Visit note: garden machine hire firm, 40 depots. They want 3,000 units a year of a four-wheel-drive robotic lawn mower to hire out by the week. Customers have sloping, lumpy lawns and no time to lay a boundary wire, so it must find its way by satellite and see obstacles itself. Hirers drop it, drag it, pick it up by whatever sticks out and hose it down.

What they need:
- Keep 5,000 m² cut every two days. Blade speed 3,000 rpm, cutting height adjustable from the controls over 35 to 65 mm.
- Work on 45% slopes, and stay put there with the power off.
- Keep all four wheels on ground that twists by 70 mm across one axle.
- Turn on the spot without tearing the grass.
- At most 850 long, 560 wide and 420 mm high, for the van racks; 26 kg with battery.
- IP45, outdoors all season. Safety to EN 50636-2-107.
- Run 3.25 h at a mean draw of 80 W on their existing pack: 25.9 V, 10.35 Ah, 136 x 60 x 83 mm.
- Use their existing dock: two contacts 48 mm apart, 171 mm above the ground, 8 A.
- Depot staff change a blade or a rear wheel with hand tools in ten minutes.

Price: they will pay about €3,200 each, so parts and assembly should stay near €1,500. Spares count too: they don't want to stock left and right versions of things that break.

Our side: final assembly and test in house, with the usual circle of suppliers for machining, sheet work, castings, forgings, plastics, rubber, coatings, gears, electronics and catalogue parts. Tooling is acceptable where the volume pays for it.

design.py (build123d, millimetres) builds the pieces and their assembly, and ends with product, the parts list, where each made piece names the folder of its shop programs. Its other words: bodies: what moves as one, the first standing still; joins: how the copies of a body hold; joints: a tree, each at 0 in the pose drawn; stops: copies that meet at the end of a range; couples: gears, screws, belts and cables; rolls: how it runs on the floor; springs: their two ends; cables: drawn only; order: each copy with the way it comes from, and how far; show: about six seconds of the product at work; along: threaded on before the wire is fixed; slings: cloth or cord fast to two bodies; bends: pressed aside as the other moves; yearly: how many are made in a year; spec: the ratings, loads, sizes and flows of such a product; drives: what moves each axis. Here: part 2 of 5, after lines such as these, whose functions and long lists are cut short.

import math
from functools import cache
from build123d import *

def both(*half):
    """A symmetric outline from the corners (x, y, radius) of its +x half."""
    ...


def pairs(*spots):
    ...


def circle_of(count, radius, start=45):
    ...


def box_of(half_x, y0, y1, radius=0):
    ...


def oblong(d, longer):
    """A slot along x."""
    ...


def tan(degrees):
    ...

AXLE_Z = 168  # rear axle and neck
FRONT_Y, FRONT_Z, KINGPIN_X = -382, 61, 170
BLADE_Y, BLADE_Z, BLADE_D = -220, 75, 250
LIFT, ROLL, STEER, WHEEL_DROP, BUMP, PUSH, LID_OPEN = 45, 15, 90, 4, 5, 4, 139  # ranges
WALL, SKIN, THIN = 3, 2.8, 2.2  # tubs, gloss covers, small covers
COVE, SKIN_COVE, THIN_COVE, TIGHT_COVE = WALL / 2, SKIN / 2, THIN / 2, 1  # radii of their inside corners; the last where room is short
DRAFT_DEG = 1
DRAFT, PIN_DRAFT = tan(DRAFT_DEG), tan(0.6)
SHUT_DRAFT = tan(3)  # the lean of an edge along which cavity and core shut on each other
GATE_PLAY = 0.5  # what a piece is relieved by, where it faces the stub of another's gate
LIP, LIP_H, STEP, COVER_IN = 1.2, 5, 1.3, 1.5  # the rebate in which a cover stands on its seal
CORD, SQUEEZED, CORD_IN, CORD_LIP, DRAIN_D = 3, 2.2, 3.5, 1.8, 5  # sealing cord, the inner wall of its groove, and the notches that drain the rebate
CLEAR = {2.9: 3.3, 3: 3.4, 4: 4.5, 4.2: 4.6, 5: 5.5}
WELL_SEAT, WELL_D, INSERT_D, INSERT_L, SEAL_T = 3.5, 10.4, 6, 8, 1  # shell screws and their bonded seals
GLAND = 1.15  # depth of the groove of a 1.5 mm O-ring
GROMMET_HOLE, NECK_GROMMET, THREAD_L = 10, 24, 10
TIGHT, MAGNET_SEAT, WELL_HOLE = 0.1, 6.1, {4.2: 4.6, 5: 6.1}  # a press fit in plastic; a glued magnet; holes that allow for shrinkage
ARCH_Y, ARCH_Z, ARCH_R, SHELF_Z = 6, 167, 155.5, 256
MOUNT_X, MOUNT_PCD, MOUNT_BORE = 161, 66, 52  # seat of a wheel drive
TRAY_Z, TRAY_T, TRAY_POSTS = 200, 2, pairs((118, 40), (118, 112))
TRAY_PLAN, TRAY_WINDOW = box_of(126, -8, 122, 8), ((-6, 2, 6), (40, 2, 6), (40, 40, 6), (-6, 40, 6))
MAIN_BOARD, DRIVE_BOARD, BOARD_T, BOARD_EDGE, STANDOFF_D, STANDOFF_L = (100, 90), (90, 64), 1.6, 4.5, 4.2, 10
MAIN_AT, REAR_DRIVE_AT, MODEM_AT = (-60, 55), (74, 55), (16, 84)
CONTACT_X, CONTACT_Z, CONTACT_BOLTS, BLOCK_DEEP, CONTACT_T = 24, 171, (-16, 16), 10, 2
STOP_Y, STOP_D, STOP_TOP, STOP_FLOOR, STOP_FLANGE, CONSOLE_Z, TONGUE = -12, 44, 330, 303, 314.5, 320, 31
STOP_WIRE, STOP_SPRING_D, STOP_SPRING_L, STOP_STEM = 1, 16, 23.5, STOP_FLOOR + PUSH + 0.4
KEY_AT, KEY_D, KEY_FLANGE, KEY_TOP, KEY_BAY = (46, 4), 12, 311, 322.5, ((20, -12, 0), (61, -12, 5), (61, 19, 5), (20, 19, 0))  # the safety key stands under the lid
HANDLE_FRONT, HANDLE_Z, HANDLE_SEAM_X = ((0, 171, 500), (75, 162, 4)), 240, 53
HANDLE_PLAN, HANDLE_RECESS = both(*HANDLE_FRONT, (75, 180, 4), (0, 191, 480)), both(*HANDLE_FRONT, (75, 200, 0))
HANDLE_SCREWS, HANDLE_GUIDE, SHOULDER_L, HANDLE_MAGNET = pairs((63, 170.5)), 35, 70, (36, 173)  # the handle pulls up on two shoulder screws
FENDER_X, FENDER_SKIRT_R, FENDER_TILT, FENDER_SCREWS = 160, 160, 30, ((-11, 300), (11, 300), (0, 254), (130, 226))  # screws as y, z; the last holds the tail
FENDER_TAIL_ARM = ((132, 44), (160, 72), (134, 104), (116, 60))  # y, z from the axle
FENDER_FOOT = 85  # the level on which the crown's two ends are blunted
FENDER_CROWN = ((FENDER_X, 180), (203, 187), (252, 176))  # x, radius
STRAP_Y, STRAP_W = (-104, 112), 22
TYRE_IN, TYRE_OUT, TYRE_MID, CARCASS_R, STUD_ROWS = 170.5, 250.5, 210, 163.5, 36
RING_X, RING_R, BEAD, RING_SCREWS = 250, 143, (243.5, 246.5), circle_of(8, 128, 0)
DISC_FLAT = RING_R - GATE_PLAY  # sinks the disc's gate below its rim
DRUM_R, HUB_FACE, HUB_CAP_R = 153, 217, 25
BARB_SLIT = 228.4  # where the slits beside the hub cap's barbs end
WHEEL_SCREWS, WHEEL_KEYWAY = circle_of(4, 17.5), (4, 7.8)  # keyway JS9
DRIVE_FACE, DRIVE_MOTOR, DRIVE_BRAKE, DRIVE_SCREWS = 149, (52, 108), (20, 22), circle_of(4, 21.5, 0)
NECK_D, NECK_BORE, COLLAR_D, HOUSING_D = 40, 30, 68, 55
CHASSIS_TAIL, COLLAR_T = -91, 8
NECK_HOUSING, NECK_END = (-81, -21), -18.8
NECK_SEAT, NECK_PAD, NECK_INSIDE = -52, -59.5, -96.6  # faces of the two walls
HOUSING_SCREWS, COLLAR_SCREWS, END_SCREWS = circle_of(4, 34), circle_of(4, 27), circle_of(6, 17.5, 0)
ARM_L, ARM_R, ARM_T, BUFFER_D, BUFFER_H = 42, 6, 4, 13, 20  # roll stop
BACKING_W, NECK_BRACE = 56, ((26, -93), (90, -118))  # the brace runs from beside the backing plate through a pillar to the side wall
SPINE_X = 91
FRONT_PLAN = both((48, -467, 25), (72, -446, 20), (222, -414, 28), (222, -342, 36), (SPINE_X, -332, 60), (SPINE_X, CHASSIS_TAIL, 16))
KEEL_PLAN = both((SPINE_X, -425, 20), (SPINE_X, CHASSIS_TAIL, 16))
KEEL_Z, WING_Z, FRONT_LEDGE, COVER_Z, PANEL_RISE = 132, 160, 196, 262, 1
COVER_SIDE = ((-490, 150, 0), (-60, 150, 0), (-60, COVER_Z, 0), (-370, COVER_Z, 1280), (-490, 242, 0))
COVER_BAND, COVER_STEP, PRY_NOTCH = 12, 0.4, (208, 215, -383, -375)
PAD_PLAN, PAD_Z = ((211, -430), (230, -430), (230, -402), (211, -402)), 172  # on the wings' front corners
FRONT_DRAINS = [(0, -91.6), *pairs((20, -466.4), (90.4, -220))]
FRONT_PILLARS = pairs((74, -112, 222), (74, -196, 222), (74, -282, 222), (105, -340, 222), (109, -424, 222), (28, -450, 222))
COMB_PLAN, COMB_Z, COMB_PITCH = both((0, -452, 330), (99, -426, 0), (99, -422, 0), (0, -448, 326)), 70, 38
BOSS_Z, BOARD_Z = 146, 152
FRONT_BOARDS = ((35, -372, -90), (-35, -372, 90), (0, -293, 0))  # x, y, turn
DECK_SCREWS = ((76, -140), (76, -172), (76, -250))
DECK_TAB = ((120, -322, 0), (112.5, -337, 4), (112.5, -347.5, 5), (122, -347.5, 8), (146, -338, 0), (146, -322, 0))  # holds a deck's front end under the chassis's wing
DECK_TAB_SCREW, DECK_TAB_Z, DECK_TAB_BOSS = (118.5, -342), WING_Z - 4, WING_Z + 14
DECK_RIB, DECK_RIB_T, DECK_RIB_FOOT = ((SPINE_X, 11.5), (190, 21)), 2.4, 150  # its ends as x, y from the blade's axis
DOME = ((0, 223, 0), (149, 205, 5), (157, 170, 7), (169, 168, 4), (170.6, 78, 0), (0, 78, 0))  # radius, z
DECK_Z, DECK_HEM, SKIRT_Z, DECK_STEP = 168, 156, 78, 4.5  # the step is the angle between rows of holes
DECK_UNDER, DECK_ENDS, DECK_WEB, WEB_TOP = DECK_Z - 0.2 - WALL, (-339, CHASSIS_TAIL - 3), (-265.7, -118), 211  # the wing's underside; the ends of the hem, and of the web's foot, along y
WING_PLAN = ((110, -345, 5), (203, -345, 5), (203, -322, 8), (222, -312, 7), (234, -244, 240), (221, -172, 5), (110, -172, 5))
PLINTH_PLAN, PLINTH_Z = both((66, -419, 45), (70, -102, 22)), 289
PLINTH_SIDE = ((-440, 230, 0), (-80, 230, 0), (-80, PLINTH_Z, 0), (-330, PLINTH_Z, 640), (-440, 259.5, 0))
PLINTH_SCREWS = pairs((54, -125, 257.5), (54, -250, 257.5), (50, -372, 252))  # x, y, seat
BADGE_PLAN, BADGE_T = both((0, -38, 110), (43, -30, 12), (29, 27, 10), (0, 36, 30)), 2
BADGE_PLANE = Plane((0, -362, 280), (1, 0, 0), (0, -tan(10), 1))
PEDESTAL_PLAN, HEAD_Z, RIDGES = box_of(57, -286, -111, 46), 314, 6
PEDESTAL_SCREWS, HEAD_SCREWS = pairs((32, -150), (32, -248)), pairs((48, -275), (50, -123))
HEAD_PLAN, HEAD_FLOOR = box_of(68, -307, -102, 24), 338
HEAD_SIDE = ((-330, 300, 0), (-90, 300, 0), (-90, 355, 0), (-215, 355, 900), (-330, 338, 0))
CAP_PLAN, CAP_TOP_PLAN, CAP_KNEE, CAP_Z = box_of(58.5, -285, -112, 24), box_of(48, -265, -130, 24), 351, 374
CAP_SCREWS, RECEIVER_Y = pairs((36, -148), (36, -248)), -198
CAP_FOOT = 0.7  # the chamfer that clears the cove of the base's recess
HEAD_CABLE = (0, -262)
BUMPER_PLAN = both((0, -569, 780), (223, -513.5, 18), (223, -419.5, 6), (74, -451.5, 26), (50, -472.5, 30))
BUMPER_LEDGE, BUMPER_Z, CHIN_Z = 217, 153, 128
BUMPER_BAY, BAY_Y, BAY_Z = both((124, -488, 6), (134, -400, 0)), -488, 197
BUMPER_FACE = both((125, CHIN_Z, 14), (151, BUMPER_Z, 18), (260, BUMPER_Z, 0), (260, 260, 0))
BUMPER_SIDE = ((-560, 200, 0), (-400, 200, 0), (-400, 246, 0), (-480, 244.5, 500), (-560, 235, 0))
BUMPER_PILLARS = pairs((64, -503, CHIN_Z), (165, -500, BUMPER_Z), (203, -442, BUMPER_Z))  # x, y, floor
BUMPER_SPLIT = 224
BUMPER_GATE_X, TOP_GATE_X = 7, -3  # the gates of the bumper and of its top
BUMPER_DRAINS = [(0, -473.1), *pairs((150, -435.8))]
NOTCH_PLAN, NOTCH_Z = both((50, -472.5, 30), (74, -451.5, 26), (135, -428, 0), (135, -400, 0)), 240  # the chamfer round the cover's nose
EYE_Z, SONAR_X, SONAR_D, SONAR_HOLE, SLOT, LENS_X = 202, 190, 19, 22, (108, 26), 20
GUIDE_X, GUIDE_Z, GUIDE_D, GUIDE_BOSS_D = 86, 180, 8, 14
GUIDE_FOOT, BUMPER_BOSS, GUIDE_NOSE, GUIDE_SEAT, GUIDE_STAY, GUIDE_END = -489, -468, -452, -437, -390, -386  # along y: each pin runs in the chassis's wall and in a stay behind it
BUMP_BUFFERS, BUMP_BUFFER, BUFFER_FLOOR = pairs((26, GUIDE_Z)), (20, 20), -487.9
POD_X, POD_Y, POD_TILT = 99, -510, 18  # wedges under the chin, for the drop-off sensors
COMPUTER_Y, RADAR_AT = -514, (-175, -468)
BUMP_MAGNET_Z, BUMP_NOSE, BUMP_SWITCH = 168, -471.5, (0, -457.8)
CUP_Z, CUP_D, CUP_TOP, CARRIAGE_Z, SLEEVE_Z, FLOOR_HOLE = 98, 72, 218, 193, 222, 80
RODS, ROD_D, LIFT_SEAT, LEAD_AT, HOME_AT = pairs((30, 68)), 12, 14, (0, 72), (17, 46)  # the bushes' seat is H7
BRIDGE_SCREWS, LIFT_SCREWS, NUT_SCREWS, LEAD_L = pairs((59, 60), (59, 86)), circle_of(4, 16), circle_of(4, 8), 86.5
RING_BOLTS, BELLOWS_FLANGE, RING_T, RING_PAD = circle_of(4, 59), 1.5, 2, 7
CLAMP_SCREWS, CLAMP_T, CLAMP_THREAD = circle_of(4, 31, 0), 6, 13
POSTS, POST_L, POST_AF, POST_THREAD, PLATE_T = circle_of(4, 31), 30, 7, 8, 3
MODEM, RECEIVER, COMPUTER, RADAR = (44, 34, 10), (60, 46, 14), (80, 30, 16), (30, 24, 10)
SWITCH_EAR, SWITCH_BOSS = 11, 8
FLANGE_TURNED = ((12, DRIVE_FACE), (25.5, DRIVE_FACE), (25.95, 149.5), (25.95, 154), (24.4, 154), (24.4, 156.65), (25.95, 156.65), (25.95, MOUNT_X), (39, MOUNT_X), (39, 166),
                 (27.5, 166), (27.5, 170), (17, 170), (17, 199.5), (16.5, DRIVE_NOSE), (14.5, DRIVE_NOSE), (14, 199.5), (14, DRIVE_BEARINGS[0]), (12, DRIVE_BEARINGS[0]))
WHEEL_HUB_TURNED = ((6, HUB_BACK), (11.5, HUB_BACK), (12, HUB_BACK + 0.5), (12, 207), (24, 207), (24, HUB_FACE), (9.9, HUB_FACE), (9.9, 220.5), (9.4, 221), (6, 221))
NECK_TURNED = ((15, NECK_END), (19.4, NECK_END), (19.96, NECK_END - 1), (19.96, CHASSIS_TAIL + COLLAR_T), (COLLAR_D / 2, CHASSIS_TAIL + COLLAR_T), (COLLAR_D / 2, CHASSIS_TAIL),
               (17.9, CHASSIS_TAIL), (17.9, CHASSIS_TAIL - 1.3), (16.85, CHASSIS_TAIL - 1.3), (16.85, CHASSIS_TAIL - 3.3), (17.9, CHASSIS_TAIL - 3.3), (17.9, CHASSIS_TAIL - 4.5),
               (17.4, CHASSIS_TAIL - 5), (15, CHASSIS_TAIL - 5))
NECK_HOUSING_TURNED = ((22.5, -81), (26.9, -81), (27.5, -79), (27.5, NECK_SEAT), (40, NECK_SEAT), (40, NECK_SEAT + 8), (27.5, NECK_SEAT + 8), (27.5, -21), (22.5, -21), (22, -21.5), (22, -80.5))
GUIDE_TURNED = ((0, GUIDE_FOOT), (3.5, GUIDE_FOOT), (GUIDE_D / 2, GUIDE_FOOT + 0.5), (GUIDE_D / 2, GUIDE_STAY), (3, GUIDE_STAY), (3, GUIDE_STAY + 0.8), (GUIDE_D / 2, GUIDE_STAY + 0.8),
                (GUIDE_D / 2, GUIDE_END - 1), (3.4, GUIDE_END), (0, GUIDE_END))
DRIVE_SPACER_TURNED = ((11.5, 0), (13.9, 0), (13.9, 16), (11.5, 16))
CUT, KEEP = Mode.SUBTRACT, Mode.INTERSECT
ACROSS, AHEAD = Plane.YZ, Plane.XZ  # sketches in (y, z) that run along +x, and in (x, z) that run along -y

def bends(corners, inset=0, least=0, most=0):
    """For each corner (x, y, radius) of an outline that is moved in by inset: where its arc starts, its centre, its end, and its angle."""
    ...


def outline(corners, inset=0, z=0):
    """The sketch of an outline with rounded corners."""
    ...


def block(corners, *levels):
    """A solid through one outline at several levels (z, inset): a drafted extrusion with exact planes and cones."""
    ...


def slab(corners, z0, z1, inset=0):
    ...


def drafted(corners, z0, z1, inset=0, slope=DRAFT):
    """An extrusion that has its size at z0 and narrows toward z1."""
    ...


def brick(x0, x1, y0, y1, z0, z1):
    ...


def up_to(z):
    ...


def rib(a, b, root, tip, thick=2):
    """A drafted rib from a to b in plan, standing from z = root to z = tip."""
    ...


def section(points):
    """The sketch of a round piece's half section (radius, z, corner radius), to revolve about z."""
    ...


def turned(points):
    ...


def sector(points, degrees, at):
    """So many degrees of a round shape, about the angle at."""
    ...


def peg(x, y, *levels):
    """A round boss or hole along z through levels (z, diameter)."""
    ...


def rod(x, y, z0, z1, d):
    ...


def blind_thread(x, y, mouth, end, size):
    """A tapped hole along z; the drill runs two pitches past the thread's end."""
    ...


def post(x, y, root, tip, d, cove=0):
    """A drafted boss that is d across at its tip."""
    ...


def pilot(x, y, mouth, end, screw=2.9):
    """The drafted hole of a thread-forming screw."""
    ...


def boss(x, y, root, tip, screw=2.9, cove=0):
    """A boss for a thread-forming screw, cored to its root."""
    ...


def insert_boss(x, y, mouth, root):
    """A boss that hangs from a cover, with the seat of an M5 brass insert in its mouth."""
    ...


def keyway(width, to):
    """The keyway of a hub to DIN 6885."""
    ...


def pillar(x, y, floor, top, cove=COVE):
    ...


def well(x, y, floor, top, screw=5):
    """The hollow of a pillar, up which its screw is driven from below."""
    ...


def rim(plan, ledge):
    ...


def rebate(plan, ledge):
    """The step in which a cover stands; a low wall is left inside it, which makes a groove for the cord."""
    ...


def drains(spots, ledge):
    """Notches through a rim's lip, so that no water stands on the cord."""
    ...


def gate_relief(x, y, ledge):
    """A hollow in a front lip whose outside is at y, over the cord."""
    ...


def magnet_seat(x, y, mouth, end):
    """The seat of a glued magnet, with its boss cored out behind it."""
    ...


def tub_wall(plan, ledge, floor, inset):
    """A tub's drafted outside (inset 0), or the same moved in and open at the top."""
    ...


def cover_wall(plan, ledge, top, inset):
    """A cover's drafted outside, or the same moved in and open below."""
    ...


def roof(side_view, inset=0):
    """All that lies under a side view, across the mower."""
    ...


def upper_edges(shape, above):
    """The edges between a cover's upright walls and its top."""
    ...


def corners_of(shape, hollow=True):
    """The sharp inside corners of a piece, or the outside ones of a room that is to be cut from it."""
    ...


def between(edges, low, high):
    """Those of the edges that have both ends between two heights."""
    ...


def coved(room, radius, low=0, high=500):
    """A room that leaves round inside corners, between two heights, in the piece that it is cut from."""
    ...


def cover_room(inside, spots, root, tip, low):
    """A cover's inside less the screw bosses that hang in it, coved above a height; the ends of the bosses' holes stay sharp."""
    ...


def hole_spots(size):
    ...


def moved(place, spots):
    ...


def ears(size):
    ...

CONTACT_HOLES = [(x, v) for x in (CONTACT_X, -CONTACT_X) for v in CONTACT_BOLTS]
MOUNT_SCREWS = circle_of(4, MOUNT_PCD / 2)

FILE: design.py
@cache
def make_stop_button():
    """Its skirt takes the blow, close to the well's wall; the stem stops short of the switch's floor."""
    r, foot, under = STOP_D / 2, STOP_STEM, STOP_FLOOR + STOP_SPRING_L
    with BuildPart() as button:
        revolve(section([(0, STOP_TOP), (r - 6, STOP_TOP - 0.4, 40), (r - 0.2, STOP_TOP - 1.6, 2.5), (r, STOP_FLANGE), (r + 2.5, STOP_FLANGE), (r + 2.5, STOP_FLANGE - 2), (r, STOP_FLANGE - 2),
                         (r - 0.1, STOP_FLOOR + PUSH), (r - 1.9, STOP_FLOOR + PUSH), (r - 2.3, under, 1), (5.2, under), (5, foot), (MAGNET_SEAT / 2, foot),
                         (MAGNET_SEAT / 2, foot + 3), (2.6, foot + 3), (2.4, under + 1), (0, under + 1)]), Axis.Z)
    return button.part


@cache
def make_safety_key():
    """Its magnet holds the main switch on; pulled out, it leaves the mower dead."""
    r, foot, flange = KEY_D / 2, STOP_FLOOR, KEY_FLANGE
    with BuildPart() as key:
        revolve(section([(0, foot), (r - 0.4, foot), (r - 0.1, foot + 0.5), (r, flange), (r + 3, flange), (r + 2.9, flange + 2.5), (0, flange + 2.5)]), Axis.Z)
        add(drafted(box_of(r + 2, -1.5, 1.5, 1.4), flange + 2, KEY_TOP))
        add(magnet_seat(0, 0, foot, flange - 0.5), mode=CUT)
    return key.part


@cache
def handle_body(inset=0):
    with BuildPart() as body:
        add(drafted(HANDLE_PLAN, HANDLE_Z - inset, SHELF_Z - inset, inset + 0.5))
        if inset < 2:
            fillet(body.faces().sort_by(Axis.Z)[-1].edges(), 2 - inset)
    return body.part


@cache
def make_rear_handle():
    """The carrying handle lies flush in the tail. It is pulled up to make room for the hand, and its magnet then leaves the switch that lets the blade run."""
    under = SHELF_Z - SKIN
    with BuildPart() as room:
        add(coved(handle_body(SKIN), SKIN_COVE, HANDLE_Z))
        add([post(x, y, SHELF_Z, HANDLE_Z, 12.5) for x, y in HANDLE_SCREWS] + [post(*HANDLE_MAGNET, SHELF_Z, HANDLE_Z, 9.5)], mode=CUT)
    with BuildPart() as handle:
        add(handle_body())
        add([room.part, magnet_seat(*HANDLE_MAGNET, HANDLE_Z, under)], mode=CUT)
        add([peg(x, y, (HANDLE_Z - 1, 7.02), (HANDLE_Z + 10, 6.82), (HANDLE_Z + 10, 6.4), (under, 6.3)) for x, y in HANDLE_SCREWS], mode=CUT)  # tapered seats of the inserts
        add([rib((x, 150), (x, 200), SHELF_Z + 1, HANDLE_Z - 1, 1.2) - handle_body(0.5) for x in (HANDLE_SEAM_X, -HANDLE_SEAM_X)], mode=CUT)
    return handle.part


CONTACT_PLAN = box_of(46, -28, 28, 6)


def nut_pockets():
    """Two nuts behind each contact clamp it to its screws, metal to metal."""
    return [Pos(x, v) * drafted(circle_of(6, 4.25, 0), BLOCK_DEEP + 1, BLOCK_DEEP - 3.2) for x, v in CONTACT_HOLES]


@cache
def make_contact_block():
    with BuildPart() as cap:
        add(drafted(CONTACT_PLAN, 0, BLOCK_DEEP, slope=tan(3)))
        add(drafted(CONTACT_PLAN, -1, BLOCK_DEEP - THIN, THIN, tan(3)).cut(*(post(x, v, BLOCK_DEEP, 0, 11.5) for x, v in CONTACT_HOLES)), mode=CUT)
        fillet(corners_of(cap.part), THIN_COVE)
        add([post(x, v, -1, BLOCK_DEEP + 1, CLEAR[4]) for x, v in CONTACT_HOLES] + nut_pockets(), mode=CUT)
    return cap.part


@cache
def make_charge_contact():
    with BuildPart() as contact:
        with BuildSketch():
            RectangleRounded(36, 48, 4)
            with Locations(*((0, v) for v in CONTACT_BOLTS)):
                Circle(CLEAR[4] / 2, mode=CUT)
        extrude(amount=CONTACT_T)
    return contact.part


def fender_barrel(inset=0):
    """All inside the fender's crown, about the axle."""
    (x0, r0), (x1, r1), (x2, r2) = FENDER_CROWN
    return ACROSS * turned([(0, x0), (r0 - inset, x0), (r1 - inset, x1, 190 - inset), (r2 - inset, x2), (0, x2)])


def fender_arm_room():
    return drafted(box_of(FENDER_X + 4.2, -200, 200), 190, 20, slope=PIN_DRAFT)


@cache
def make_fender_left():
    """Drawn about the axle, with z the way it leaves its mould."""
    upright = Rot(FENDER_TILT, 0, 0)
    plan = ((FENDER_X - 9, -60, 0), (165, -128, 0), (174, -161, 28), (229, -161, 28), (242, -70, 120), (244, 100, 200), (237, 160, 12), (FENDER_X - 9, 160, 0))
    with BuildPart() as arm:  # the inner skirt, and the two arms that are screwed to the shell
        with BuildSketch(ACROSS.offset(FENDER_X)):
            Circle(179)
            Circle(FENDER_SKIRT_R, mode=CUT)
            Polygon((-16, 70), (200, 70), (200, 200), (-16, 200), align=None, mode=KEEP)
            Polygon((-12, 76), (12, 76), (20, 130), (20, 170), (-16, 170), (-20, 130), align=None)
            Polygon(*FENDER_TAIL_ARM, align=None)
        extrude(amount=6)
        add([ACROSS * rod(y, z - AXLE_Z, FENDER_X - 1, FENDER_X + 7, CLEAR[4.2]) for y, z in FENDER_SCREWS], mode=CUT)
    with BuildPart() as fender:
        add(fender_barrel() & block(plan, (FENDER_FOOT - 1, -1), (FENDER_FOOT + 23, 24 * SHUT_DRAFT - 1), (195, 1.1)))  # the edge leans more where the crown is steep
        strap = ((FENDER_X + 0.5, -STRAP_W / 2 - 2, 0), (238, -STRAP_W / 2 - 1, 10), (238, STRAP_W / 2 + 1, 10), (FENDER_X + 0.5, STRAP_W / 2 + 2, 0))
        add([fender_barrel(-2) & (Pos(0, y) * drafted(strap, 120, 180, slope=tan(2))) for y in STRAP_Y])
        add(fender_barrel(WALL), mode=CUT)
        split(bisect_by=Plane.XY.offset(FENDER_FOOT))
        add(Pos(FENDER_CROWN[1][0], 0) * drafted(box_of(4, 160, 161), FENDER_FOOT, FENDER_FOOT + 2.2, slope=PIN_DRAFT))  # land for the gate
        add((upright * arm.part) & fender_arm_room())
    return fender.part


@cache
def make_fender_right():
    with BuildPart() as fender:
        add(make_fender_left())
        mirror(about=Plane.YZ, mode=Mode.REPLACE)
    return fender.part


MAIN_PLACE, REAR_DRIVE_PLACE = (Pos(*at, TRAY_Z + STANDOFF_L) * Rot(0, 0, turn) for at, turn in ((MAIN_AT, 0), (REAR_DRIVE_AT, 90)))
MODEM_PLACE = Pos(*MODEM_AT, TRAY_Z + STANDOFF_L) * Rot(0, 0, 90)
STANDOFFS = moved(MAIN_PLACE, hole_spots(MAIN_BOARD)) + moved(REAR_DRIVE_PLACE, hole_spots(DRIVE_BOARD))
MODEM_SCREWS = moved(MODEM_PLACE, ears(MODEM))


@cache
def make_board_tray():
    """Carries the boards and holds the battery down."""
    with BuildPart() as tray:
        extrude(outline(TRAY_PLAN), TRAY_T, dir=(0, 0, 1))
        extrude(outline(TRAY_WINDOW), TRAY_T, dir=(0, 0, 1), mode=CUT)
        for spots, d in ((TRAY_POSTS, CLEAR[4.2]), (STANDOFFS + MODEM_SCREWS, STANDOFF_D)):
            with Locations(*spots):
                Hole(d / 2)
    return tray.part


def bare_board(size):
    with BuildPart() as board:
        with BuildSketch():
            RectangleRounded(*size, 3)
            with Locations(*hole_spots(size)):
                Circle(1.6, mode=CUT)
        extrude(amount=BOARD_T)
    return board.part


@cache
def make_main_board():
    return bare_board(MAIN_BOARD)


@cache
def make_drive_board():
    return bare_board(DRIVE_BOARD)


# ---------------------------------------------------------------- rear wheels and drives


def stud(size, angle, along, root, top, lean=0, shift=None, taper=0.4):
    """A tapered tread block at an angle round the tyre, with a dent in its top or, shifted, a notch."""
    at = Rot(0, 0, angle) * Pos(top, 0, along) * Rot(0, 90 - lean, 0)
    plan = box_of(size[0] / 2, -size[1] / 2, size[1] / 2)
    dent = Pos(shift or 0, 0) * block(box_of(size[0] / 2 - 2.2, 2.2 - size[1] / 2, size[1] / 2 - 2.2), (-1.5, 0.5), (0.5, -0.2))
    return at * (block(plan, (root - top, -taper * (top - root)), (0, 0)) - dent)


def round_tyre(studs, rows):
    return [Rot(0, 0, 360 * k / rows) * one for k in range(rows) for one in studs]


@cache
def make_rear_tyre():
    half = 180 / STUD_ROWS
    studs = [stud((9, 9), 2, TYRE_MID, 162, AXLE_Z)]
    for side in (1, -1):
        studs += [stud((10, 9), 2 + half, TYRE_MID + side * 16, 161, AXLE_Z - 0.6, side * 4, -side * 3.5), stud((10, 10), 2, TYRE_MID + side * 33.5, 158.5, AXLE_Z - 3, side * 14, -side * 3.5)]
    with BuildPart() as tyre:
        revolve(section([(DRUM_R, TYRE_IN), (159.5, TYRE_IN, 3), (CARCASS_R + 2, TYRE_MID, 200), (160, TYRE_OUT + 2.5, 6), (RING_R + 0.4, TYRE_OUT), (RING_R + 0.4, BEAD[1] + 0.4),
                         (RING_R - 8, BEAD[1] + 0.4), (RING_R - 8, BEAD[0]), (DRUM_R - 0.8, BEAD[0])]), Axis.Z)
        add(round_tyre(studs, STUD_ROWS))
    return tyre.part


DISC_TOP = ((RING_R, RING_X, 1), (116, RING_X, 4), (102, 226, 7), (HUB_CAP_R + 0.1, 229.5, 0), (HUB_CAP_R, HUB_FACE + 4, 0), (10, HUB_FACE + 4, 0))
DISC_UNDER = ((10, HUB_FACE, 0), (HUB_CAP_R + 3, HUB_FACE, 0), (HUB_CAP_R + 3.3, 225.8, 1), (104, 222.4, 10), (118, BEAD[1], 1), (RING_R + 0.1, BEAD[1], 0))
BARB_Z = HUB_FACE + 5.7  # the hub cap's catch


def cap_notches():
    """Cored from behind; their upper edges hold the hub cap's barbs."""
    r = HUB_CAP_R
    return [sector([(r - 1.3, HUB_FACE - 1), (r + 1.3, HUB_FACE - 1), (r + 1.1, BARB_Z + 0.5), (r - 1.1, BARB_Z + 0.5)], 20, at) for at in (0, 180)]


@cache
def make_wheel_disc():
    with BuildPart() as disc:
        revolve(section([*DISC_TOP, *DISC_UNDER]), Axis.Z)
        add(drafted(((DISC_FLAT, -20), (RING_R + 1, -20), (RING_R + 1, 20), (DISC_FLAT, 20)), BEAD[1], RING_X + 1, slope=-DRAFT), mode=CUT)
        add([post(x, y, BEAD[1] + 1, BEAD[0], 12) for x, y in RING_SCREWS])
        add([Rot(0, 0, 22.5 + 45 * k) * rib((HUB_CAP_R + 2, 0), (97.5, 0), 225.9, HUB_FACE - 6, 2.4) for k in range(8)])
        add(turned([(96, 224), (98.6, 224), (98.4, HUB_FACE - 6), (96.2, HUB_FACE - 6)]))
        add([peg(x, y, (BEAD[0] - 1, CLEAR[4.2]), (BEAD[1] - 0.3, CLEAR[4.2]), (BEAD[1] - 0.3, 8.6), (RING_X + 1, 8.8)) for x, y in RING_SCREWS], mode=CUT)
        add([rod(x, y, HUB_FACE - 1, HUB_FACE + 5, CLEAR[5]) for x, y in WHEEL_SCREWS] + cap_notches(), mode=CUT)
        add(Rot(0, 0, -90) * rib((HUB_CAP_R - 1, 0), (HUB_CAP_R + GATE_PLAY + 0.1, 0), 232, HUB_FACE + 4, 4), mode=CUT)  # clears the cap's gate, which lies under its notch
    return disc.part


@cache
def make_wheel_rim():
    """The drum under the tread; its flange clamps the bead against the disc."""
    low = TYRE_IN - 2.5
    with BuildPart() as drum:
        revolve(section([(121, BEAD[0]), (DRUM_R - 0.8, BEAD[0]), (DRUM_R, TYRE_IN), (DRUM_R + 3.5, TYRE_IN), (DRUM_R + 3.5, low), (DRUM_R - WALL, low),
                         (DRUM_R - WALL - 0.8, BEAD[0] - WALL, 2), (121, BEAD[0] - WALL)]), Axis.Z)
        add([post(x, y, BEAD[0] - 1, BEAD[0] - 14, 9) for x, y in RING_SCREWS])
        add([Rot(0, 0, 45 * k) * rib((131, 0), (DRUM_R - 2, 0), BEAD[0] - 1, BEAD[0] - 14) for k in range(8)])
        add([pilot(x, y, BEAD[0] + 1, BEAD[0] - 15, 4.2) for x, y in RING_SCREWS], mode=CUT)
    return drum.part


def pry_notch():
    return Rot(0, 0, -90) * rib((HUB_CAP_R - 2.2, 0), (HUB_CAP_R + 1, 0), 233, 228.6, 4)


def barb_slits():
    """They free the hub cap's two barbs."""
    return [Rot(0, 0, at + side * 11) * rib((HUB_CAP_R - 2.6, 0), (HUB_CAP_R + 0.9, 0), HUB_FACE + 3, BARB_SLIT, 1.5) for at in (0, 180) for side in (1, -1)]


@cache
def make_hub_cap():
    low, r = HUB_FACE + 4, HUB_CAP_R - 0.1
    with BuildPart() as cap:
        revolve(section([(0, 232), (12, 232, 100), (r - 0.1, 230.8, 1), (r, BARB_Z), (r - 0.5, low), (r - 1.5, low), (r - 1.7, 229, 0.5), (12, 230), (0, 230)]), Axis.Z)
        add([sector([(r - 1, low), (r - 0.3, low), (r + 0.6, BARB_Z), (r + 0.55, BARB_Z + 0.4), (r - 1, BARB_Z + 0.4)], 14, at) for at in (0, 180)])  # barbs
        add([*barb_slits(), pry_notch()], mode=CUT)
    return cap.part


def turned_piece(points, *holes, blind=()):
    """A turned piece with circles of holes (spots, diameter, from, to), and one of blind threads."""
    with BuildPart() as piece:
        revolve(section(points), Axis.Z)
        for spots, d, z0, z1 in holes:
            with Locations(*((x, y, (z0 + z1) / 2) for x, y in spots)):
                Cylinder(d / 2, abs(z1 - z0), mode=CUT)
        if blind:
            spots, size, mouth, end = blind
            add([blind_thread(x, y, mouth, end, size) for x, y in spots], mode=CUT)
    return piece.part

@cache
def make_drive_flange():
    return turned_piece(FLANGE_TURNED, (MOUNT_SCREWS, CLEAR[5], MOUNT_X, 166), (DRIVE_SCREWS, CLEAR[4], DRIVE_FACE, 170))


@cache
def make_drive_spacer():
    return turned_piece(DRIVE_SPACER_TURNED)


@cache
def make_wheel_hub():
    with BuildPart() as hub:
        add(turned_piece(WHEEL_HUB_TURNED, (WHEEL_SCREWS, 5, 207, HUB_FACE)))
        add(keyway(*WHEEL_KEYWAY), mode=CUT)
    return hub.part


# ---------------------------------------------------------------- neck, with z along +y


@cache
def make_neck_tube():
    return turned_piece(NECK_TURNED, (COLLAR_SCREWS, 5, CHASSIS_TAIL, CHASSIS_TAIL + COLLAR_T), blind=(END_SCREWS, 3, NECK_END, NECK_END - THREAD_L))


@cache
def make_neck_housing():
    return turned_piece(NECK_HOUSING_TURNED, (HOUSING_SCREWS, 5, NECK_SEAT, NECK_SEAT + 8))


@cache
def make_backing_plate():
    """Spreads the neck's load on the chassis wall."""
    with BuildPart() as plate:
        with BuildSketch():
            RectangleRounded(BACKING_W, BACKING_W, 6)
            Circle(NECK_BORE / 2 + 1, mode=CUT)
            with Locations(*COLLAR_SCREWS):
                Circle(CLEAR[5] / 2, mode=CUT)
        extrude(amount=PLATE_T)
    return plate.part


@cache
def make_stop_plate():
    """Keeps the neck tube in its bushes; its arm meets the buffers."""
    with BuildPart() as plate:
        with BuildSketch() as flat:
            Circle(26)
            with Locations((0, ARM_L / 2)):
                SlotCenterToCenter(ARM_L, 2 * ARM_R, rotation=90)
            fillet(flat.vertices().filter_by(lambda v: 20 < v.Y < 26), 4)
            Circle(NECK_GROMMET / 2, mode=CUT)
            with Locations(*END_SCREWS):
                Circle(CLEAR[3] / 2, mode=CUT)
        extrude(amount=ARM_T)
    return plate.part


# ---------------------------------------------------------------- front module

CUTTER = Pos(0, BLADE_Y)
KINGPINS = [Pos(KINGPIN_X, FRONT_Y), Pos(-KINGPIN_X, FRONT_Y) * Rot(0, 0, 180)]
BOARD_PLACES = [Pos(x, y, BOARD_Z) * Rot(0, 0, turn) for x, y, turn in FRONT_BOARDS]
BOARD_BOSSES = [spot for place in BOARD_PLACES for spot in moved(place, hole_spots(DRIVE_BOARD))]
UNDER_BOSSES = pairs(*DECK_SCREWS) + moved(CUTTER, RING_BOLTS)  # screwed from below


def arch_cut(half, low, top, lean=0):
    """The outline of a round-topped gap in a comb."""
    return both((half + max(1, lean * (top - low + 1)), low - 1, 0), (half, top, half - 0.6))


@cache
def chassis_body(inset=0):
    with BuildPart() as body:
        add([tub_wall(FRONT_PLAN, FRONT_LEDGE, WING_Z, inset), tub_wall(KEEL_PLAN, FRONT_LEDGE, KEEL_Z, inset)])
    return body.part


def chassis_room():
    """The chassis's inside: over the wings, and in the keel."""
    wings, keel = (coved(tub_wall(plan, FRONT_LEDGE, floor, WALL), COVE, high=FRONT_LEDGE) for plan, floor in ((FRONT_PLAN, WING_Z), (KEEL_PLAN, KEEL_Z)))
    return wings + keel


def chassis_wells():
    pilots = [pilot(x, y, KEEL_Z - 2, BOSS_Z - 2, 4.2) for x, y in UNDER_BOSSES] + [pilot(x, y, WING_Z - 2, DECK_TAB_BOSS - 2, 4.2) for x, y in pairs(DECK_TAB_SCREW)]
    return [*(well(x, y, KEEL_Z if y > -300 else WING_Z, top) for x, y, top in FRONT_PILLARS), *pilots]


def nose_holes():
    """The guides' holes are oblong, so that a blow on one corner swings the bumper without jamming it."""
    guide = block(oblong(GUIDE_D + 0.25, 1.2), (-GUIDE_STAY - 1, 0), (-GUIDE_NOSE - 0.6, 0), (-GUIDE_NOSE + 0.1, -0.5))
    return [AHEAD * rod(0, GUIDE_Z, 460, 470, GROMMET_HOLE), *(AHEAD * Pos(x, GUIDE_Z) * guide for x in (GUIDE_X, -GUIDE_X))]


def collar_holes():
    """The pilot's bore has a lead-in for its O-ring."""
    out, seat, end = -CHASSIS_TAIL - 1, GLAND - CHASSIS_TAIL, 1 - NECK_INSIDE
    bore = peg(0, AXLE_Z, (out, 36.9), (-CHASSIS_TAIL, 36.9), (1.2 - CHASSIS_TAIL, 36), (end, 36))
    return [AHEAD * bore, *(AHEAD * peg(x, AXLE_Z + z, (out, 9.2), (seat, 9.2), (seat, CLEAR[5]), (end, CLEAR[5])) for x, z in COLLAR_SCREWS)]


@cache
def make_front_chassis():
    keel, wing = KEEL_Z + WALL, WING_Z + WALL
    with BuildPart() as comb:  # with the coves in which it and the keel meet the wings
        add([drafted(COMB_PLAN, WING_Z + 1, COMB_Z, slope=tan(0.55)), tub_wall(KEEL_PLAN, FRONT_LEDGE, KEEL_Z, 0), brick(-120, 120, -470, -60, WING_Z, WING_Z + 1)])
        fillet(between(corners_of(comb.part), WING_Z - 1, WING_Z + 0.5), COVE)
        add(tub_wall(FRONT_PLAN, FRONT_LEDGE, COMB_Z, 0) & brick(-110, 110, -470, -290, COMB_Z, WING_Z + 1), mode=KEEP)
        add([AHEAD * Pos(k * COMB_PITCH, 0) * slab(arch_cut(15, COMB_Z, 100), 410, 460) for k in range(-2, 3)], mode=CUT)
    with BuildPart() as stay:  # the rear bearing of a bumper's guide
        add(Pos(GUIDE_X, GUIDE_STAY) * drafted(both((9.3, 0.4, 0), (9.3, -16, 0), (6.7, -16, 0), (6.7, -4.4, TIGHT_COVE)), keel - 1, GUIDE_Z + 9, slope=PIN_DRAFT))
        add(chassis_body(1), mode=KEEP)
    top = FRONT_LEDGE + LIP_H
    pad = block(FRONT_PLAN, (PAD_Z, -0.5), (top, -1)) & drafted(PAD_PLAN, top, PAD_Z)
    with BuildPart() as chassis:
        add([chassis_body(), rim(FRONT_PLAN, FRONT_LEDGE), comb.part, pad, pad.mirror(Plane.YZ)])
        add([AHEAD * post(x, GUIDE_Z, -GUIDE_SEAT + 2, -GUIDE_NOSE, GUIDE_BOSS_D) for x in (GUIDE_X, -GUIDE_X)])  # the bumper's guides
        add([AHEAD * post(0, AXLE_Z, -CHASSIS_TAIL + 3, -CHASSIS_TAIL, 41), *(AHEAD * post(x, AXLE_Z + z, -CHASSIS_TAIL + 3, -CHASSIS_TAIL, 14) for x, z in COLLAR_SCREWS)])  # the collar's seat
        add([chassis_room(), rebate(FRONT_PLAN, FRONT_LEDGE), *drains(FRONT_DRAINS, FRONT_LEDGE)], mode=CUT)
        add([pillar(x, y, (keel if y > -300 else wing) - 1, top) for x, y, top in FRONT_PILLARS])
        add([stay.part, stay.part.mirror(Plane.YZ)])
        add([rib((x, -464), (x, y - 5), wing - 1, FRONT_LEDGE - 4, 2.6) for x, y, _ in FRONT_PILLARS[-2:]])  # back the nose where the bumper's buffers meet it
        add([rib(a, b, keel - 1, FRONT_LEDGE - 2, 2.8) & chassis_body(1) for a, b in zip(*(pairs(end) for end in NECK_BRACE))])  # tie the neck's wall to the side walls
        roots = between(corners_of(chassis.part), KEEL_Z, FRONT_LEDGE).filter_by_position(Axis.X, -100, 100)
        fillet(roots.filter_by(lambda edge: chassis_body(WALL - 0.1).is_inside(edge @ 0.5)), TIGHT_COVE)
        add([brick(x - 7, x + 7, GUIDE_SEAT - 4.5, GUIDE_SEAT, wing - 1, GUIDE_Z + 8) for x in (GUIDE_X, -GUIDE_X)])
        add([rib((side * x, y), (side * x, GUIDE_SEAT + 12), wing - 1, GUIDE_Z + 7, 2.4) for x, y in ((GUIDE_X - 8, -441.5), (GUIDE_X + 8, -438)) for side in (1, -1)])  # stay the guides
        add([post(x, y, KEEL_Z + 1, KEEL_Z - BELLOWS_FLANGE, RING_PAD) for x, y in moved(CUTTER, RING_BOLTS)])  # limit the squeeze on the bellows
        add([brick(x - 4, x + 4, NECK_INSIDE, NECK_INSIDE + 2, keel - 1, FRONT_LEDGE - 2) for x, _ in COLLAR_SCREWS[:2]])  # lands for the backing plate
        add([post(x, y, keel - 1, BOSS_Z, 8.5, COVE) for x, y in UNDER_BOSSES] + [boss(x, y, keel - 1, BOSS_Z, 4.2, COVE) for x, y in moved(CUTTER, BRIDGE_SCREWS)])
        add([post(x, y, wing - 1, DECK_TAB_BOSS, 8.5, TIGHT_COVE) for x, y in pairs(DECK_TAB_SCREW)])  # keep the holes for the decks' tabs blind
        add([boss(x, y, keel - 1, BOARD_Z, cove=TIGHT_COVE) for x, y in BOARD_BOSSES] + [boss(BUMP_SWITCH[0] + SWITCH_EAR, BUMP_SWITCH[1], wing - 1, wing + SWITCH_BOSS)])
        add([post(x, y, keel - 1, CARRIAGE_Z - LIFT - 1, ROD_D + 6, COVE) for x, y in moved(CUTTER, RODS)])
        add([rib((-84, y), (84, y), keel - 1, keel + 8) for y in (-124, -305, -372)] + [rib((x, -420), (x, -270), keel - 1, keel + 8) for x in (-20, 20)])  # floor ribs
        add([rod(x, y, keel, BOSS_Z + 2, ROD_D - 0.08) for x, y in moved(CUTTER, RODS)], mode=CUT)
        add([*chassis_wells(), *nose_holes(), *collar_holes(), rod(0, BLADE_Y, KEEL_Z - 1, keel + 1, FLOOR_HOLE)], mode=CUT)
        add([at * rod(x, y, WING_Z - 1, wing + 1, d) for at in KINGPINS for x, y, d in ((0, 0, 34.1), *((*spot, CLEAR[4]) for spot in POSTS), *((*spot, CLEAR[5]) for spot in CLAMP_SCREWS))], mode=CUT)
    return chassis.part


@cache
def cover_body(inset=0):
    with BuildPart() as body:
        add(cover_wall(FRONT_PLAN, FRONT_LEDGE, 275, inset or COVER_STEP))
        add(roof(COVER_SIDE, inset), mode=KEEP)
        if not inset:
            fillet(upper_edges(body.part, 230), 3.5)
            split(bisect_by=Plane.XY.offset(FRONT_LEDGE + SQUEEZED))
            add(cover_wall(FRONT_PLAN, FRONT_LEDGE, 275, 0) & roof(COVER_SIDE, COVER_BAND))  # the wall steps out under a band
    return body.part


@cache
def make_front_cover():
    with BuildPart() as room:
        add(cover_body(SKIN - PANEL_RISE / 2))
        add([insert_boss(x, y, top, COVER_Z) for x, y, top in FRONT_PILLARS], mode=CUT)
        add([post(x, y, COVER_Z, seat, 9) for x, y, seat in PLINTH_SCREWS], mode=CUT)
        fillet(between(corners_of(room.part, False), 235, 270).filter_by(lambda edge: not edge.is_closed or edge.length > math.pi * INSERT_D), SKIN_COVE)  # all but the ends of the bosses' holes
    with BuildPart() as cover:
        add(cover_body())
        notch = brick(*PRY_NOTCH, 235, 275)
        add((slab(FRONT_PLAN, 235, 275, 9) & roof(COVER_SIDE, -PANEL_RISE)).cut(notch, notch.mirror(Plane.YZ)))  # raised top panel
        add(room.part, mode=CUT)
        add([rod(x, y, seat - 1, 270, CLEAR[4.2]) for x, y, seat in PLINTH_SCREWS] + [rod(*HEAD_CABLE, 255, 270, GROMMET_HOLE)], mode=CUT)
    return cover.part


@cache
def plinth_body(inset=0):
    with BuildPart() as body:
        add(drafted(PLINTH_PLAN, 240 - inset, 300, inset - 0.8, tan(2)))
        add(roof(PLINTH_SIDE, inset), mode=KEEP)
        if not inset:
            fillet(upper_edges(body.part, 250), 3.5)
        add(BADGE_PLANE * block(BADGE_PLAN, (-9 - inset, inset - 7), (-inset, inset - 2.5)))
    return body.part


@cache
def make_plinth():
    with BuildPart() as plinth:
        add(plinth_body())
        add(cover_room(plinth_body(SKIN), PLINTH_SCREWS, PLINTH_Z, 245, COVER_Z - 5), mode=CUT)
        add(roof(COVER_SIDE, -PANEL_RISE), mode=CUT)
        add([at * peg(0, 0, (-GATE_PLAY - 0.1, 7), (0.1, 8)) for at in (Pos(0, RECEIVER_Y, PLINTH_Z), Location(BADGE_PLANE))], mode=CUT)  # dimples under the gates of pedestal and badge
        add([rod(x, y, PLINTH_Z - 4, PLINTH_Z + 1, CLEAR[4.2]) for x, y in PEDESTAL_SCREWS] + [rod(*HEAD_CABLE, PLINTH_Z - 4, PLINTH_Z + 1, GROMMET_HOLE)], mode=CUT)
    return plinth.part


@cache
def make_badge():
    with BuildPart() as badge:
        add(block(BADGE_PLAN, (0, 1), (BADGE_T / 2, 1.1), (BADGE_T, 2)))
    return badge.part


def pedestal_room(inset=0):
    return drafted(PEDESTAL_PLAN, HEAD_Z + 5, PLINTH_Z + inset, inset + 0.6)


@cache
def make_pedestal():
    pitch, floor = (HEAD_Z - PLINTH_Z) / RIDGES, PLINTH_Z + SKIN
    ridges = [(PLINTH_Z + pitch * (k + f), inset) for k in range(RIDGES) for f, inset in ((0, 1.4), (0.3, 0), (0.7, 0))]
    with BuildPart() as pedestal:
        add(block(PEDESTAL_PLAN, *ridges, (HEAD_Z, 1.4)))
        add(slab(HEAD_PLAN, HEAD_Z, HEAD_Z + SKIN, SKIN + 0.4))
        add(coved(pedestal_room(SKIN), SKIN_COVE, high=HEAD_Z), mode=CUT)
        add([post(x, y, floor - 1, floor + 9, 9, SKIN_COVE) for x, y in PEDESTAL_SCREWS] + [boss(x, RECEIVER_Y, floor - 1, floor + 8, cove=TIGHT_COVE) for x, _ in ears(RECEIVER)])
        add([pilot(x, y, PLINTH_Z - 1, floor + 10, 4.2) for x, y in PEDESTAL_SCREWS] + [rod(*HEAD_CABLE, PLINTH_Z - 1, floor + 1, GROMMET_HOLE)], mode=CUT)
        add([rod(x, y, HEAD_Z - 0.5, HEAD_Z + 4, CLEAR[2.9]) for x, y in HEAD_SCREWS], mode=CUT)
    return pedestal.part


@cache
def head_body(inset=0):
    with BuildPart() as body:
        add(drafted(HEAD_PLAN, HEAD_Z - 1 - inset, 365, inset))
        add(roof(HEAD_SIDE, inset), mode=KEEP)
        if not inset:
            fillet(upper_edges(body.part, 330), 2.5)
        add(drafted(CAP_PLAN, 365, HEAD_FLOOR - inset, -inset - 0.8), mode=CUT)
    return body.part


@cache
def make_receiver_base():
    panel = ((-259, HEAD_Z - 1, 0), (-139, HEAD_Z - 1, 0), (-140, 338, 3), (-198, 342, 400), (-258, 333, 3))
    with BuildPart() as base:
        add(head_body())
        fillet(corners_of(base.part), THIN_COVE)
        add(drafted(box_of(5, CAP_PLAN[1][1] - 2, CAP_PLAN[1][1] + GATE_PLAY + 0.55), 360, HEAD_FLOOR + CAP_FOOT, slope=PIN_DRAFT), mode=CUT)  # clears the cap's gate
        add((ACROSS * slab(panel, -72, 72)) & (drafted(HEAD_PLAN, HEAD_Z - 1, 345, -1.8) - drafted(HEAD_PLAN, HEAD_Z - 2, 346, 1)))  # side panels
        add(coved(head_body(THIN), THIN_COVE, HEAD_Z).cut(*(boss(x, y, HEAD_FLOOR - THIN + 1, HEAD_Z + SKIN, cove=TIGHT_COVE) for x, y in HEAD_SCREWS)), mode=CUT)
        holes = [*((x, y, CLEAR[4.2]) for x, y in CAP_SCREWS), *((x, RECEIVER_Y, CLEAR[3]) for x in (-22, 22)), (0, RECEIVER_Y, GROMMET_HOLE)]
        add([rod(x, y, HEAD_FLOOR - 3, HEAD_FLOOR + 1, d) for x, y, d in holes], mode=CUT)
    return base.part


@cache
def cap_body(inset=0):
    with BuildPart() as body:
        add(block(CAP_PLAN, (HEAD_FLOOR - inset, inset - 0.2), (CAP_KNEE - inset / 3, inset)))
        loft([outline(CAP_PLAN, inset, CAP_KNEE - inset / 3), outline(CAP_TOP_PLAN, inset / 2, CAP_Z - inset)], ruled=True)
    return body.part


@cache
def make_receiver_cap():
    front, rear = CAP_PLAN[0][1], CAP_PLAN[1][1]
    flutes = [rib((side * 49, y), (side * 58, y), CAP_Z, CAP_KNEE + 1, 2.6) for side in (1, -1) for y in range(-253, -140, 10)]
    flutes += [rib((x, y - 7.5), (x, y + 7.5), CAP_Z, CAP_KNEE + 1, 2.6) for y in (front + 10, rear - 9) for x in range(-28, 29, 8)]
    with BuildPart() as cap:
        add(cap_body())
        chamfer(cap.faces().sort_by(Axis.Z)[0].edges(), CAP_FOOT)
        add(block(CAP_TOP_PLAN, (CAP_Z - 1, 2), (CAP_Z + 1, 4)))  # top panel
        add(Compound(flutes) - cap_body(1.3), mode=CUT)
        add(cover_room(cap_body(SKIN), CAP_SCREWS, CAP_Z, HEAD_FLOOR, HEAD_FLOOR), mode=CUT)
    return cap.part


@cache
def deck_body(inset=0):
    """Dome and left wing as one lump, or the same moved in."""
    dome = CUTTER * Solid.revolve(Plane.XZ * outline([(r if r else -inset, z if z > SKIRT_Z else z - 3 * inset, c) for r, z, c in DOME], inset), 360, Axis.Z)
    with BuildPart() as wing:
        add(drafted(WING_PLAN, SKIRT_Z - inset, DECK_Z - 0.2 - inset, inset - 1.2 - DRAFT * inset))
        fillet(wing.faces().sort_by(Axis.Z)[-1].edges(), 3.6 - inset)
        add(dome)
    return wing.part


def beside_chassis(inset=0):
    return block(FRONT_PLAN, (KEEL_Z - WALL - inset, 0.6 - inset), (230, -1.2 - inset))


def behind_skirt(top, radius=0):
    """All inboard of the skirt's front edge, which has a step near its foot."""
    low, step = 60, 91
    return AHEAD * slab(((-200, low), (218.3, low), (218.3 - SHUT_DRAFT * (step - low), step), (210.7, step), (210.7 - SHUT_DRAFT * (top - step), top, radius), (-200, top)), 30, 400)


def deck_gaps():
    """What is cut from the lump: below the hem all but the wing's skirt, its rear return and a finger; both ends of the hem; and the arches in the skirt."""
    finger, foot = ((213, -10), (110, -112), (136, -134), (322, -10)), ((178, -10), (178, -180), (330, -180), (330, -10))
    kept = [drafted(plan, DECK_Z, 50, -1.5, SHUT_DRAFT) for plan in (finger, foot)]
    (front, rear), back = DECK_ENDS, SHUT_DRAFT * (DECK_UNDER - KEEL_Z)
    hem = ACROSS * slab(((front, DECK_UNDER), (front + back, KEEL_Z), (rear - back, KEEL_Z), (rear, DECK_UNDER), (rear, 170), (front, 170)), -210, 230)
    ends = behind_skirt(DECK_UNDER).cut(hem, up_to(KEEL_Z))
    arches = [ACROSS * Pos(y, 0) * slab(arch_cut(13.7, SKIRT_Z, 110, SHUT_DRAFT), 215, 300) for y in (-277, -242, -207)]
    return [(behind_skirt(DECK_HEM, 6) + ends).cut(*kept), *arches]


def deck_web():
    """All between the ends of the web that hangs down beside the chassis."""
    (front, rear), low, high = DECK_WEB, KEEL_Z - WALL, 240
    spread = SHUT_DRAFT * (high - low)
    return ACROSS * slab(((front, low), (rear, low), (rear + spread, high), (front - spread, high)), 0, 100)


def deck_tab():
    """All within the edges of the tab that reaches under the chassis's wing."""
    return drafted(DECK_TAB, DECK_TAB_Z, 180, slope=-SHUT_DRAFT)


def deck_ribs():
    """Two gussets tie web, dome and wing together; they pass between the holes and slots."""
    side_view = AHEAD * slab(((80, DECK_RIB_FOOT), (140, DECK_RIB_FOOT), (188, DECK_UNDER + 1), (150, WEB_TOP), (80, WEB_TOP)), 150, 300)
    return [rib(*((x, BLADE_Y + way * y) for x, y in DECK_RIB), WEB_TOP, KEEL_Z, DECK_RIB_T) & side_view for way in (1, -1)]


def deck_slots():
    """Each runs out through the dome's side over a level sill."""
    slot = coved(drafted(((146.2, -2.6, 2), (159, -2.6, 2), (159, 2.6, 2), (146.2, 2.6, 2)), 210, 181, slope=PIN_DRAFT), COVE, high=200)
    return [CUTTER * Rot(0, 0, DECK_STEP * k) * slot for k in range(-9, 12)]


def deck_holes():
    angles = [DECK_STEP * k for k in range(-13, 14)]
    spots = [(r * math.cos(math.radians(a)), BLADE_Y + r * math.sin(math.radians(a))) for r in range(101, 143, 8) for a in angles]
    clear = lambda x, y: x > SPINE_X + 8 + max(-278 - y, 0) ** 2 / 75 and y < -99
    dome = [post(x, y, 198, 216, 4.8) for x, y in spots if clear(x, y) and abs(abs(y - BLADE_Y) - 14) > 3.4]
    rows = [range(-302 - 4 * row, -195 - 17 * row, 9)[::-1] for row in range(5)]  # the holes grow from each row's rear end
    wing = [rod(216 - 9 * row - (y + 250) ** 2 / 700, y, DECK_Z - 5, DECK_Z + 1, min(5.6, 2.4 + 0.4 * row + 0.6 * k)) for row, ys in enumerate(rows) for k, y in enumerate(ys)]
    return dome + wing


@cache
def make_deck_left():
    low = KEEL_Z - WALL
    with BuildPart() as room:
        add(deck_body(WALL))
        add(deck_ribs(), mode=CUT)
    with BuildPart() as deck:
        add(deck_body())
        add([room.part, *deck_gaps(), brick(-200, SPINE_X - 4, -400, 0, 60, 240), brick(0, 250, DECK_ENDS[1], 0, 60, 240)], mode=CUT)
        add(beside_chassis(WALL) & deck_web() & drafted(box_of(110, -280, -112.7), low, WEB_TOP))
        add(beside_chassis(WALL) & deck_tab() & deck_body(1))
        add(beside_chassis(), mode=CUT)
        add(beside_chassis(WALL) & deck_tab() & up_to(WING_Z))
        add(slab(((68, -262, 4), (SPINE_X + 1, -265, 0), (SPINE_X + 1, -119, 0), (68, -122, 4)), low, KEEL_Z))  # flange under the chassis
        add([*deck_holes(), *deck_slots(), *(rod(x, y, low - 1, KEEL_Z + 1, CLEAR[4.2]) for x, y in DECK_SCREWS)], mode=CUT)
        add(rod(*DECK_TAB_SCREW, DECK_TAB_Z - 1, WING_Z + 1, CLEAR[4.2]), mode=CUT)
    return deck.part


@cache
def make_deck_right():
    with BuildPart() as deck:
        add(make_deck_left())
        mirror(about=Plane.YZ, mode=Mode.REPLACE)
    return deck.part


# ---------------------------------------------------------------- bumper


def on_bumper(x):
    """The place on the bumper's face at the sensors' height, with z pointing out."""
    radius = BUMPER_PLAN[0][2]
    face = radius - STEP - DRAFT * (BUMPER_LEDGE - EYE_Z)
    centre = bends(BUMPER_PLAN)[0][1].Y
    return Pos(0, centre, EYE_Z) * Rot(0, 0, math.degrees(math.asin(x / face))) * Pos(0, -face) * Rot(90 + DRAFT_DEG, 0, 0)


SONARS = [on_bumper(x) for x in (SONAR_X - 2, 2 - SONAR_X)]
DROPS = [Pos(x, POD_Y, CHIN_Z - 8) * Rot(180 - POD_TILT, 0, 0) for x in (POD_X, -POD_X)]
SLOT_PLAN = box_of(SLOT[0] / 2, EYE_Z - SLOT[1] / 2, EYE_Z + SLOT[1] / 2, SLOT[1] / 2 - 0.5)
WINDOW_BACK, CAMERA_FACE, CAMERA_SCREWS = 533, 524.3, pairs((42, EYE_Z))  # along -y


def bumper_lump(inset=0):
    """The bumper with its chin and the wedges under it, before it is cut back."""
    with BuildPart() as lump:
        add(tub_wall(BUMPER_PLAN, BUMPER_LEDGE, CHIN_Z - 10, inset))
        add(AHEAD * slab(BUMPER_FACE, 400, 580, inset), mode=KEEP)
        add([(Pos(at.position.X, 0) * drafted(box_of(20, -532, -480, 5), CHIN_Z + 4 + inset, CHIN_Z - 20, inset, tan(3))) & (at * brick(-40, 40, -50, 50, -40, -inset)) for at in DROPS])
    return lump.part


def behind_chin(half, top, inset=0):
    """The chin ends behind the wedges."""
    return drafted(box_of(half, BAY_Y, -400), CHIN_Z - 25, top, -inset - DRAFT * (BAY_Z - CHIN_Z + 25) - 0.3)


def bumper_bay(top, inset=0):
    """Room for the springs."""
    return drafted(BUMPER_BAY, CHIN_Z - 25, top, -inset - DRAFT * (BAY_Z - CHIN_Z + 25))


@cache
def bumper_body(inset=0):
    with BuildPart() as body:
        add(bumper_lump(inset))
        add([behind_chin(170, BUMPER_Z + 0.5 + inset, inset), bumper_bay(BAY_Z + inset, inset)], mode=CUT)
    return body.part


def bumper_room():
    """The bumper's inside, level by level: in the chin, beside the bay and over it."""
    over = lambda floor: tub_wall(BUMPER_PLAN, BUMPER_LEDGE, floor, WALL)
    beside = over(BUMPER_Z) - bumper_bay(240, WALL)
    with BuildPart() as room:
        add(coved(bumper_lump(WALL) - behind_chin(260, 240, WALL), COVE, high=BUMPER_LEDGE) & brick(-175, 175, -600, -400, 0, BUMPER_Z + 10))
        add(beside.fillet(COVE, corners_of(beside, False).filter_by(lambda edge: (edge @ 0.5).Z < BUMPER_LEDGE)))
        add(coved(over(BAY_Z), COVE, high=BUMPER_LEDGE) & brick(-145, 145, -500, -400, 0, 240))
    return room.part


def bumper_wells():
    return [well(x, y, floor, BUMPER_SPLIT, 4.2) for x, y, floor in BUMPER_PILLARS]


def bay_holes():
    guides = [peg(x, GUIDE_Z, (-BUMPER_BOSS - 1, GUIDE_D - 0.08), (-GUIDE_FOOT, GUIDE_D - 0.08)) for x in (GUIDE_X, -GUIDE_X)]
    sockets = [coved(peg(x, z, (-BUFFER_FLOOR - 8, BUMP_BUFFER[0] - 0.5), (-BUFFER_FLOOR, BUMP_BUFFER[0] - 0.7)), TIGHT_COVE, -BUFFER_FLOOR - 1) for x, z in BUMP_BUFFERS]
    return [AHEAD * hole for hole in (rod(0, GUIDE_Z, 485, 493, GROMMET_HOLE), magnet_seat(0, BUMP_MAGNET_Z, -BUMP_NOSE, -BAY_Y), *guides, *sockets)]


def slot_hole():
    return AHEAD * slab(SLOT_PLAN, 536, 550)

@cache
def bumper_moulding():
    web = ((-1.2, GUIDE_Z + 5), (1.2, GUIDE_Z + 5), (1.2, BAY_Z + 1), (-1.2, BAY_Z + 1))
    with BuildPart() as bumper:
        add(bumper_body())
        fillet(corners_of(bumper.part).filter_by_position(Axis.X, -160, 160), COVE)
        add(rim(BUMPER_PLAN, BUMPER_LEDGE))
        add([AHEAD * post(x, GUIDE_Z, 490, -BUMPER_BOSS, GUIDE_BOSS_D) for x in (GUIDE_X, -GUIDE_X)] + [AHEAD * post(0, BUMP_MAGNET_Z, 490, -BUMP_NOSE, 9.5)])
        add([AHEAD * post(x, z, 490, -BUFFER_FLOOR - 7, BUMP_BUFFER[0] + 4) for x, z in BUMP_BUFFERS])  # the buffers' sockets
        fillet(between(corners_of(bumper.part), BUMPER_Z + 5, BAY_Z), COVE)
        add([AHEAD * Pos(x, 0) * drafted(web, 490, 7 - BUMPER_BOSS, slope=PIN_DRAFT) for x in (GUIDE_X, -GUIDE_X)])  # tie the guides' bosses to the bay's roof
        add([rib((x, -531), (x, -492), CHIN_Z + 1, CHIN_Z - 8) - (DROPS[0] * brick(-200, 200, -50, 50, -2, 40)) for x in range(-49, 50, 14)])  # grille under the chin
        add([bumper_room(), rebate(BUMPER_PLAN, BUMPER_LEDGE), *drains(BUMPER_DRAINS, BUMPER_LEDGE), gate_relief(TOP_GATE_X, on_bumper(0).position.Y - STEP - DRAFT * (BUMPER_LEDGE - EYE_Z), BUMPER_LEDGE)], mode=CUT)
        add([pillar(x, y, floor + 2, BUMPER_SPLIT) for x, y, floor in BUMPER_PILLARS])
        add([boss(x, COMPUTER_Y, CHIN_Z + 2, CHIN_Z + 11) for x, _ in ears(COMPUTER)] + [boss(x + RADAR_AT[0], RADAR_AT[1], BUMPER_Z + 2, BUMPER_Z + 11) for x, _ in ears(RADAR)])
        add([*bumper_wells(), *bay_holes(), slot_hole(), *(at * peg(0, 0, (0.05, SONAR_D + 6.4), (2, SONAR_D + 7)) for at in SONARS)], mode=CUT)
    return bumper.part


@cache
def make_bumper():
    with BuildPart() as bumper:
        add(bumper_moulding())
        add([at * rod(0, 0, -WALL - 1.5, 1, SONAR_HOLE) for at in SONARS + DROPS], mode=CUT)
    return bumper.part


@cache
def bumper_top_body(inset=0):
    with BuildPart() as body:
        add(cover_wall(BUMPER_PLAN, BUMPER_LEDGE, 255, inset))
        add(roof(BUMPER_SIDE, inset), mode=KEEP)
        if not inset:
            fillet(upper_edges(body.part, 228), 3)
        add(block(NOTCH_PLAN, (NOTCH_Z - 1.2 * inset, -1.5), (NOTCH_Z + 8 - 1.2 * inset, -14)), mode=CUT)
    return body.part


@cache
def make_bumper_top():
    with BuildPart() as top:
        add(bumper_top_body())
        add(cover_room(bumper_top_body(SKIN), BUMPER_PILLARS, 250, BUMPER_SPLIT, BUMPER_SPLIT + 2), mode=CUT)
    return top.part


@cache
def make_guide_pin():
    """Knurled into the bumper; a clip behind the chassis's stay keeps the bumper on."""
    return turned_piece(GUIDE_TURNED)


def window_hollow(inset=0):
    """The recess in the window's face, along -y, less the two lens hoods."""
    floor = WINDOW_BACK + 2 - inset
    hoods = [peg(x, EYE_Z, (floor - 1, 22 - 2 * inset), (floor + 5, 19 - 2 * inset), (floor + 5, 13 - inset), (floor + 6, 12 - inset)) for x in (LENS_X, -LENS_X)]
    return AHEAD * block(SLOT_PLAN, (floor, 2.2 - inset), (552, 1.4 - inset)).cut(*hoods)


@cache
def make_camera_window():
    with BuildPart() as window:
        add(AHEAD * block(SLOT_PLAN, (WINDOW_BACK, 0.2), (WINDOW_BACK + 2.5, 0.05), (WINDOW_BACK + 6, 0.05), (550, 0.25)) & tub_wall(BUMPER_PLAN, BUMPER_LEDGE, CHIN_Z, 0))
        add(AHEAD * slab(SLOT_PLAN, WINDOW_BACK, 545, -3.5) & (tub_wall(BUMPER_PLAN, BUMPER_LEDGE, CHIN_Z, WALL + 0.05) - tub_wall(BUMPER_PLAN, BUMPER_LEDGE, CHIN_Z, WALL + 2)))  # glue flange
        add(window_hollow(), mode=CUT)
        add([AHEAD * boss(x, z, WINDOW_BACK + 0.5, CAMERA_FACE) for x, z in CAMERA_SCREWS])
        add([AHEAD * peg(x, EYE_Z, (WINDOW_BACK - 1, 18), (WINDOW_BACK + 5, 15)) for x in (LENS_X, -LENS_X)], mode=CUT)
    return window.part


# ---------------------------------------------------------------- cutter, about the blade's axis

BLADE_TIP = math.sqrt((BLADE_D / 2) ** 2 - 14**2)
BEVEL_DEG, BEVEL_FROM = 25, 62


def blade_outline():
    return [(*tuple(Vector(x, y).rotate(Axis.Z, 90 * k))[:2], 3 if x > 100 else 12) for k in range(4) for x, y in ((BLADE_TIP, -13), (BLADE_TIP, 13), (26, 26))]
